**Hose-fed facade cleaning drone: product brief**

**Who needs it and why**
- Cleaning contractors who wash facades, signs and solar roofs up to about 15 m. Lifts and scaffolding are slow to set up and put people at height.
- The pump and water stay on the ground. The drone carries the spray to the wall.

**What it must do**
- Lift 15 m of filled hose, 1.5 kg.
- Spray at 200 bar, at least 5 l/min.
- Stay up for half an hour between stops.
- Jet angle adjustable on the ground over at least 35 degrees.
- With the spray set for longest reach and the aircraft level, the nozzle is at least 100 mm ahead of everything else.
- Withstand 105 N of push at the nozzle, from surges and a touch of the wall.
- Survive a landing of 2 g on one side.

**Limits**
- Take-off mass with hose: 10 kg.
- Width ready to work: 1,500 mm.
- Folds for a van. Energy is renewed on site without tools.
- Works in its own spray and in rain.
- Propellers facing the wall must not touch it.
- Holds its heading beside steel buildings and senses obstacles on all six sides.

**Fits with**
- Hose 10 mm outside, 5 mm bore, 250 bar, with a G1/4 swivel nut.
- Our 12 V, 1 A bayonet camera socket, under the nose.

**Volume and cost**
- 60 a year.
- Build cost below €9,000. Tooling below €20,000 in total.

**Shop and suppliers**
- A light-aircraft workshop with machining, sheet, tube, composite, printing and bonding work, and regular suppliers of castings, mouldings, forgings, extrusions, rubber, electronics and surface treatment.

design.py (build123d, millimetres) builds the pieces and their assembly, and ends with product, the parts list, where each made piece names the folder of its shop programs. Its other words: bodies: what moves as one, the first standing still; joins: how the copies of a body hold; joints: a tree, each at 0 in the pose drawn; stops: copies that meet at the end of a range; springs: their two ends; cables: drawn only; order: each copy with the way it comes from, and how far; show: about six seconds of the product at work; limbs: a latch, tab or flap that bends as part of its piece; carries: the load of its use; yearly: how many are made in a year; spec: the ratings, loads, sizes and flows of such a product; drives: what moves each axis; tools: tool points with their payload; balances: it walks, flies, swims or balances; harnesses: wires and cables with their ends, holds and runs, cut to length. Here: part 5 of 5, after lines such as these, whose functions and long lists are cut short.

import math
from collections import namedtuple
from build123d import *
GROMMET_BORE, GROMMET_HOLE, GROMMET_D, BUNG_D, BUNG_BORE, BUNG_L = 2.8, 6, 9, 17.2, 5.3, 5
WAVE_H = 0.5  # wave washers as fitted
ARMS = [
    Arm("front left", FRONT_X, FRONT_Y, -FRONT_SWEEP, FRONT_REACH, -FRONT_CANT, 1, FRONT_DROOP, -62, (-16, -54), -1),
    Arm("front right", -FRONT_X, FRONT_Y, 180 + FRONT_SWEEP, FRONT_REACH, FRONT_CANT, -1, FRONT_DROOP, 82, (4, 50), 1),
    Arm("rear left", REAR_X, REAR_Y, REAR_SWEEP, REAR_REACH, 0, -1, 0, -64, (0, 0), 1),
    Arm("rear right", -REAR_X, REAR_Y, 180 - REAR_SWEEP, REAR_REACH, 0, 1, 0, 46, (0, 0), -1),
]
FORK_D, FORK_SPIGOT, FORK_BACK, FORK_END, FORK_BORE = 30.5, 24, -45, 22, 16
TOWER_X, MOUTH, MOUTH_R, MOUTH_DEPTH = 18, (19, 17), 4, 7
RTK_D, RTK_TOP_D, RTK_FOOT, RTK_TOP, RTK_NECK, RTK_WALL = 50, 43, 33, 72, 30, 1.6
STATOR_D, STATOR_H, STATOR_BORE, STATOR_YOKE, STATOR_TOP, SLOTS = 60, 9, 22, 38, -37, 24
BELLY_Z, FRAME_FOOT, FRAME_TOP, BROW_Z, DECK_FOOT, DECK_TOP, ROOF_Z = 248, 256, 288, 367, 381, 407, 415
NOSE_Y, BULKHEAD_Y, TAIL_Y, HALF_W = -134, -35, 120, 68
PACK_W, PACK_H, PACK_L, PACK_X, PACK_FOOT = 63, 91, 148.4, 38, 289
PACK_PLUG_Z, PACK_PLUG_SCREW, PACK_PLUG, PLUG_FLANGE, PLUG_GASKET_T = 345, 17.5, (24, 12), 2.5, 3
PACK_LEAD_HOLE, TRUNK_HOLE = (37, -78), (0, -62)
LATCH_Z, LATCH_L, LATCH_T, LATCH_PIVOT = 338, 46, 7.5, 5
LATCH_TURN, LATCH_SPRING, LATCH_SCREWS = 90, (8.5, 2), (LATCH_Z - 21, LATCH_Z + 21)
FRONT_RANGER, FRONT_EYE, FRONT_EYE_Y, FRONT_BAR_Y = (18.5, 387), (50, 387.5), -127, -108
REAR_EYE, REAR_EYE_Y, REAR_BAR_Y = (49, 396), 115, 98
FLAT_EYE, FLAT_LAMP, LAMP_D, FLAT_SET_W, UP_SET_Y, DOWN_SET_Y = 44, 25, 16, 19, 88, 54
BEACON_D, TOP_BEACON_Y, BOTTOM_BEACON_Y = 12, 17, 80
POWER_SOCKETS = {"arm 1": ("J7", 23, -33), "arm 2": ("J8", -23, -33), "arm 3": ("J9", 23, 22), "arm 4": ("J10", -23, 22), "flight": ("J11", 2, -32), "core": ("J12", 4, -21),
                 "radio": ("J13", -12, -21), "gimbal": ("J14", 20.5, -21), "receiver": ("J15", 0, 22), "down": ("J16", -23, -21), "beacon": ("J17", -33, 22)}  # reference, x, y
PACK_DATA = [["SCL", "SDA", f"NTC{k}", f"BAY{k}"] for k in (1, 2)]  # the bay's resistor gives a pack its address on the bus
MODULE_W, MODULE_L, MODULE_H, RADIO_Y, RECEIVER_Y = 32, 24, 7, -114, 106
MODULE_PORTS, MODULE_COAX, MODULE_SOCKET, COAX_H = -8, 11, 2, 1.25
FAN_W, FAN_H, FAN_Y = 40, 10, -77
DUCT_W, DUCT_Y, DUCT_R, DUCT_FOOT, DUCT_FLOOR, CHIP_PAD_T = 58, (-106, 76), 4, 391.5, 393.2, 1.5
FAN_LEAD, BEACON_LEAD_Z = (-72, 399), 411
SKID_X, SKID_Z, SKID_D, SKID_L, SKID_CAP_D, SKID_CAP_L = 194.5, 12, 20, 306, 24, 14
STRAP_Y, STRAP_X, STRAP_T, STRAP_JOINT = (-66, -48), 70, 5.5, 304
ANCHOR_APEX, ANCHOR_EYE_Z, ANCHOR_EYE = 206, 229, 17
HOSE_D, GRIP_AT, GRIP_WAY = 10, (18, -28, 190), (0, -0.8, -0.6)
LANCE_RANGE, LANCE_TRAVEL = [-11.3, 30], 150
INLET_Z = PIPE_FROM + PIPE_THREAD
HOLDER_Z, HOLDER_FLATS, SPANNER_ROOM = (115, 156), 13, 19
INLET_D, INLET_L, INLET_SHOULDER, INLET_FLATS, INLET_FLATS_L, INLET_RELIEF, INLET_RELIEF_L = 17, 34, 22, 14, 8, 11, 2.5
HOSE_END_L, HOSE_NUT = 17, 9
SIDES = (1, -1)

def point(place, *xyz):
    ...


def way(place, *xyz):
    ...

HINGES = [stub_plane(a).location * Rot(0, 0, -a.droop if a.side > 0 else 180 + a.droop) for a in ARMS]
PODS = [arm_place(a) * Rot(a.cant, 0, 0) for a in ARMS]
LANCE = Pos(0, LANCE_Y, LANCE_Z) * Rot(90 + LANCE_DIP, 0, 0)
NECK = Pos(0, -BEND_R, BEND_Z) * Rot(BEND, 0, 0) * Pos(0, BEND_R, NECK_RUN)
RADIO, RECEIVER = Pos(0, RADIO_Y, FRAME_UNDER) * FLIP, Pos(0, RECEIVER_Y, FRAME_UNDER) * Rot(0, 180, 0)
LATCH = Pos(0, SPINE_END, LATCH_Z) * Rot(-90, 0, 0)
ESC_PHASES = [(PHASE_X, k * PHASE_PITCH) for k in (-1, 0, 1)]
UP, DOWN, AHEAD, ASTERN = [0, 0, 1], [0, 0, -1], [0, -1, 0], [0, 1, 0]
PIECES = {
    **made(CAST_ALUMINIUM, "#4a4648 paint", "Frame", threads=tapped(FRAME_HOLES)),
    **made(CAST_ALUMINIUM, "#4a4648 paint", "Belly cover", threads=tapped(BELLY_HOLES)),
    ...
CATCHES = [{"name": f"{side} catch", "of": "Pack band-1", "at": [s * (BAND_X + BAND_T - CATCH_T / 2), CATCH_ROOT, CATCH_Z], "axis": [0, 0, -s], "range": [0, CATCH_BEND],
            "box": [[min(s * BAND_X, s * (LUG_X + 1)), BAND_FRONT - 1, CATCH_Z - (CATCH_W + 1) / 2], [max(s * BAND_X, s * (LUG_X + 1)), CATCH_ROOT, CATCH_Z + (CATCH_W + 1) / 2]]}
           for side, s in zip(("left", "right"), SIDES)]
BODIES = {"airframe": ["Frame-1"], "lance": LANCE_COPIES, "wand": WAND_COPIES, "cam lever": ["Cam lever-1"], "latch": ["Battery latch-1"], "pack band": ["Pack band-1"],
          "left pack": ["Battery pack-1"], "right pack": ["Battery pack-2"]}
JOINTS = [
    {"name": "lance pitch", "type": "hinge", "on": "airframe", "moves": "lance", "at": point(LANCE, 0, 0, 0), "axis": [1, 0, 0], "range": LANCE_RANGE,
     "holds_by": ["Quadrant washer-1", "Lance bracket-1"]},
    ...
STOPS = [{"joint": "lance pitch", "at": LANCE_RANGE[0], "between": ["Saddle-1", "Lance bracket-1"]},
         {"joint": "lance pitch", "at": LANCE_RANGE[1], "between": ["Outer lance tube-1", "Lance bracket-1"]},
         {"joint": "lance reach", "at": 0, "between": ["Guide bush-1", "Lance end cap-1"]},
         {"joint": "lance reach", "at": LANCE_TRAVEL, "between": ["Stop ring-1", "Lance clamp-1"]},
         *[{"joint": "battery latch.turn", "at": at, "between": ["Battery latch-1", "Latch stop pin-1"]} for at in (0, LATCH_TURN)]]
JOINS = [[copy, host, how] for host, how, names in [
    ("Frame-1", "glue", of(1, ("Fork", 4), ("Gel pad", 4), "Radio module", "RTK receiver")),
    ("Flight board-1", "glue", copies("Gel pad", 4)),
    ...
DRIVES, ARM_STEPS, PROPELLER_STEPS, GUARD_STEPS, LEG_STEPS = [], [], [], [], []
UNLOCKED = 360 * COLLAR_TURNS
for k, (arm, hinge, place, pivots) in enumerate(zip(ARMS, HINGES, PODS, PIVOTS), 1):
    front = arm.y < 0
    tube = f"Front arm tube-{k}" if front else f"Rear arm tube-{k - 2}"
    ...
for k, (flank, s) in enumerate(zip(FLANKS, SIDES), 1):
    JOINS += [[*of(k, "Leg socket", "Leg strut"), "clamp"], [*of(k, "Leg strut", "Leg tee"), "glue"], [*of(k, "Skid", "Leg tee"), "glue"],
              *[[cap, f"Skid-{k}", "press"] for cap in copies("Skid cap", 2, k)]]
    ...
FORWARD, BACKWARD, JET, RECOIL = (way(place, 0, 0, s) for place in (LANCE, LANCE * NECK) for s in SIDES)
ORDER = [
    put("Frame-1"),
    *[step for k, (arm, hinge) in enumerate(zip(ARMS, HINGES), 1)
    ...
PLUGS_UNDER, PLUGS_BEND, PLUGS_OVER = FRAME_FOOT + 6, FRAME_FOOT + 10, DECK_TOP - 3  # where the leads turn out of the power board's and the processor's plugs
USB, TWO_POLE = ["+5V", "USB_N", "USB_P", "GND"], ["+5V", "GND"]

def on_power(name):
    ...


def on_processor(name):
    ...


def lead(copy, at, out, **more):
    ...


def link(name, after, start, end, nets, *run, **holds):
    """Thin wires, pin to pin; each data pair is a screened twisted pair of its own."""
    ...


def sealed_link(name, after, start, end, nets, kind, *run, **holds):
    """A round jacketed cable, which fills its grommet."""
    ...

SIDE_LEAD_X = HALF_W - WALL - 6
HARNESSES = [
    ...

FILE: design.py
    link("Front sensor lead", "Processor screw-1", on_processor("front"), lead("Front sensor set-1", (44, FRONT_BAR_Y + 1, 397), ASTERN), USB, 125, (43, -2, PLUGS_OVER), (44, -70, 398)),
    link("Pilot camera lead", "Processor screw-1", on_processor("pilot"), lead("Pilot camera-1", (-18, NOSE_Y + 12, 398), ASTERN), USB,
         90, (-43, -2, PLUGS_OVER), "rib", 80, (-41, -85, 397), (-33, -108, 402), rib={"by": "tape", "on": "Sensor deck-1", "at": [-49, -58, 394], "along": AHEAD}),
    *[link(f"{side.title()} sensor lead", "Processor screw-1", on_processor(side), lead(f"Side sensor set-{k}", (s * SIDE_LEAD_X, 38, 399), (-s, 0, 0)), USB, 32, (s * 43, 30, PLUGS_OVER))
      for k, (side, s) in enumerate(zip(("left", "right"), SIDES), 1)],
    link("Rear sensor lead", "Processor screw-1", on_processor("rear"), lead("Rear sensor set-1", (40, REAR_BAR_Y - 1, 397), AHEAD), USB, 55, (40, 61, PLUGS_OVER)),
    sealed_link("Blower lead", "Duct screw-1", on_processor("fan") | {"fitted_in_place": True}, lead("Blower-1", (FAN_W / 2, *FAN_LEAD), (1, 0, 0)), ["+12V", "GND"], "2xAWG28 cable",
         90, (33, -14, PLUGS_OVER + 1), (36, -62, 401), (DUCT_W / 2, *FAN_LEAD)),
    link("Upward sensor lead", "Duct screw-1", on_processor("up"), lead("Vertical sensor set-1", (-41, UP_SET_Y - FLAT_SET_W / 2, ROOF_Z - 7), AHEAD), USB, 80, (-46, 46, PLUGS_OVER), (-52, 60, 398)),
    link("Top beacon lead", "Duct screw-1", on_processor("beacon") | {"fitted_in_place": True}, lead("Beacon-1", (9, TOP_BEACON_Y, BEACON_LEAD_Z), (1, 0, 0)), TWO_POLE,
         92, (46, 48, PLUGS_OVER + 3), (52, 32, 409), (38, 19, 410), (DUCT_W / 2, TOP_BEACON_Y, BEACON_LEAD_Z)),
]
for k, (side, s) in enumerate(zip(("Left", "Right"), SIDES), 1):
    HARNESSES.append({
        "name": f"{side} pack lead", "after": "Power board screw-1",
        "ends": {"pack": lead(f"Pack connector-{k}", (s * PACK_X, BULKHEAD_Y - 8, PACK_PLUG_Z), AHEAD, row=[1, 0, 0], pitch=7), "board": {"board": "Power board-1", "ref": f"J{k}"}},
        "runs": [["pack", 105, [s * PACK_X, -70, 332], [s * PACK_LEAD_HOLE[0], PACK_LEAD_HOLE[1] - 3, FRAME_TOP + 2], "board"]],
        "wires": [[net, f"pack.{pin}", f"board.{pin}", f"AWG12 silicone {colour}", 24] for pin, net, colour in ((1, "GND", "black"), (2, f"PACK{k}", "red"))]})
    HARNESSES.append(link(f"{side} pack data lead", "Power board screw-1", lead(f"Pack connector-{k}", (s * (PACK_X - 9), BULKHEAD_Y - 8, PACK_PLUG_Z), AHEAD, row=UP, pitch=2),
                          {"board": "Flight board-1", "ref": f"J{k + 2}", "keyed": "length of the lead"}, PACK_DATA[k - 1], 80, (s * 22, -82, 335)))
for k, (arm, hinge, place) in enumerate(zip(ARMS, HINGES, PODS), 1):
    front, s, end = arm.y < 0, math.copysign(1, arm.x), math.copysign(1, arm.y)
    controller, outboard, above, below = f"Speed controller-{k}", way(place, 1, 0, 0), way(place, 0, 0, 1), way(place, 0, 0, -1)
    module, seat = ("Radio module-1", RADIO) if front else ("RTK receiver-1", RECEIVER)
    _, x, y = POWER_SOCKETS[f"arm {k}"]
    supply, signal, coax, through, aerial = (68, 99, 52, 380, 14) if front else (70, 107, 44, 342, 43)
    dipole = {"board": f"Antenna strip-{k}", "ref": "J1", "exit": below}
    threaded = {"after": f"Fork grommet-{k}"}
    HARNESSES += [
        {"name": f"{arm.name.capitalize()} loom", "after": f"Controller screw-{2 * k}",
         "ends": {"supply": {"board": "Power board-1", "ref": f"J{k + 2}", **threaded}, "signal": on_power(f"arm {k}") | threaded,
                  "coax": {"on": module, "by": "U.FL", "at": point(seat, -s * end * MODULE_COAX, MODULE_PORTS, MODULE_H + COAX_H), "out": DOWN, "exit": [s, -0.5 * end, 0], "row": [0.5 * end, s, 0], **threaded},
                  "plus": {"board": controller, "ref": "J1"}, "minus": {"board": controller, "ref": "J2"}, "control": {"board": controller, "ref": "J3"},
                  "aerial": (dipole if front else lead(f"RTK antenna-{k - 2}", point(place, TOWER_X - 2, 0, RTK_FOOT + 1), below)) | {"after": f"@antenna {k}"}},
         "holds": {"root": {"by": f"Fork grommet-{k}", "at": point(hinge, 0, 0, FORK_BACK + 1 + BUNG_L / 2), "along": outboard, **threaded},
                   "pod": {"by": f"Pod grommet-{k}", "at": point(place, BUNG_L / 2, 0, 0), "along": outboard, "after": f"Pod grommet-{k}"}},
         "runs": [["supply", supply, "root"], ["signal", signal, [x + 2 * s, y + 14 * end, PLUGS_UNDER], "root"], ["coax", coax, "root"], ["root", through, "pod"],
                  ["pod", 33, "plus"], ["pod", 33, "minus"], ["pod", 33, "control"], ["pod", aerial, "aerial"]],
         "wires": [[f"ARM{k}>VBAT", "supply.2", "plus.1", "AWG16 silicone red", 12], ["GND", "supply.1", "minus.1", "AWG16 silicone black", 12],
                   *[[net, f"signal.{pin}", f"control.{pin}", f"AWG28 PTFE {colour}", 0.02] for pin, (net, colour) in enumerate(((f"M{k}>DSHOT", "white"), ("GND", "black"), ("TLM", "blue")), 1)]],
         "cables": [{"kind": "coax", "d": 1.13, "from": "coax", "to": "aerial"}]},
        *[{"name": f"{arm.name.capitalize()} phase {phase}", "after": controller,
           "ends": {"winding": lead(f"Stator-{k}", point(place, *at, STATOR_TOP), above), "bridge": {"board": controller, "ref": f"J{4 + n}", "out": below}},
           "runs": [["winding", 11.7, "bridge"]], "wires": [[f"PHASE_{phase}", "winding.1", "bridge.1", "AWG16 silicone black", 12]]} for n, (phase, at) in enumerate(zip("ABC", ESC_PHASES))],
    ]
HOSE_LOOP = [(8, 80, 460), (44, 146, 428), (78, 156, 372), (92, 116, 320), (86, 68, 276), (64, 42, 236), (36, 12, 216)]
GROUND_HOSE = [((SKID_X, -122, 28), (1, -0.05, -0.18)), ((330, -122, 6), (1, -0.12, -0.05)), ((714, -231, HOSE_D / 2), (1, -0.32, 0))]
HARNESSES.append({
    "name": "Water hose",
    "ends": {"lance": {"on": "Hose fitting-1", "by": "fitting", "at": point(LANCE, 0, 0, INLET_Z - INLET_L - HOSE_END_L), "out": BACKWARD},
             "pump": {"by": "open", "at": GROUND_HOSE[0][0], "out": [-v for v in GROUND_HOSE[0][1]]}},
    "holds": {"grip": {"by": "Hose clip-1", "at": list(GRIP_AT), "along": list(GRIP_WAY)}},
    "runs": [["lance", 580, *HOSE_LOOP, "grip"], ["grip", 282, (52, -72, 100), (100, -90, 50), "pump"]],
    "cables": [{"kind": "black braided high-pressure hose 10x5, 250 bar", "d": HOSE_D, "from": "lance", "to": "pump"}]})


def rotors(turns):
    return {f"{arm.name} rotor": 360 * turns * arm.hand for arm in ARMS}


BLADES_OUT = {f"{arm.name} blade fold {n}": -fold for arm in ARMS for n, fold in enumerate(arm.folds, 1) if fold}
UNFOLDING = [{f"{arm.name} {joint}": value for arm in ARMS[2:]} for joint, value in (("lock", UNLOCKED), ("fold", 30), ("fold", 0), ("lock", 0))]
EXTENDING = [{"lance lock": 90}, {"lance reach": LANCE_TRAVEL}, {"lance lock": 0}]
WASHING = [rotors(1) | BLADES_OUT, *[rotors(turns) | {"lance pitch": pitch} for turns, pitch in ((3, 20), (5, -10), (7, 0))]]
TIP = point(LANCE * NECK, 0, 0, HOLDER_Z[1])
SLING = [((0, STRAP_Y[1] + 3, ANCHOR_EYE_Z - 4), (0, -1, 0)), ((2, STRAP_Y[0] - 6, ANCHOR_EYE_Z - 9), (0.2, -0.5, -1)), ((14, -70, 190), (0.5, 0, -1)), ((37, -66, 157), (1, 0.6, 0)),
         ((41, -60, 178), (-0.2, 0.3, 1)), ((20, -42, 216), (-0.7, 0.1, 0.7)), ((0, STRAP_Y[1] + 3, ANCHOR_EYE_Z - 4), (0, -1, 0))]

product = {
    "name": "Hose-fed facade cleaning drone",
    "yearly": 60,
    "pieces": PIECES,
    "bodies": BODIES,
    "joins": JOINS,
    "joints": JOINTS,
    "stops": STOPS,
    "limbs": CATCHES,
    "springs": [{"copy": "Latch wave washer-1", "from": ["airframe", point(LATCH, 0, 0, LATCH_T + WAVE_H)], "to": ["latch", point(LATCH, 0, 0, LATCH_T + WAVE_H - LATCH_SPRING[1])]}],
    "drives": DRIVES,
    "balances": True,  # in flight, by the rotors' speeds
    "tools": [{"on": "Hose clip-1", "at": list(GRIP_AT), "payload_kg": 1.5}],  # 15 m of filled hose
    "cables": [{"d": d, "finish": finish, "through": [["airframe", at, along] for at, along in line]} for d, finish, line in ((6, "black fabric", SLING), (HOSE_D, "black rubber", GROUND_HOSE))],
    "harnesses": HARNESSES,
    "order": ORDER,
    "show": [{"move": move, "seconds": 0.4} for move in UNFOLDING + EXTENDING] + [{"move": move, "seconds": 0.9, "steady": True} for move in WASHING],
    "carries": [{"on": ["Hose clip-1"], "newtons": 15}],
    "spec": {
        "grams": 7500,  # 6.3 kg with both packs, and an estimate of 1.2 kg for the washing kit and guards
        "volts": 45.6, "watts": 1100, "run_hours": 0.5,
        "loads": [{"on": "Fan tip-1", "newtons": 105, "way": RECOIL, "at": TIP},
                  {"in": "Water pipe-1", "bar": 200},
                  *[{"on": f"Motor base-{k}", "newtons": 55, "way": UP} for k in (1, 3)]],
        "flows": [{"of": "water", "bar": 200, "in": point(LANCE, 0, 0, INLET_Z - INLET_L + 6), "out": point(LANCE * NECK, 0, 0, HOLDER_Z[1] - 4), "bore": 3.5}],
    },
}
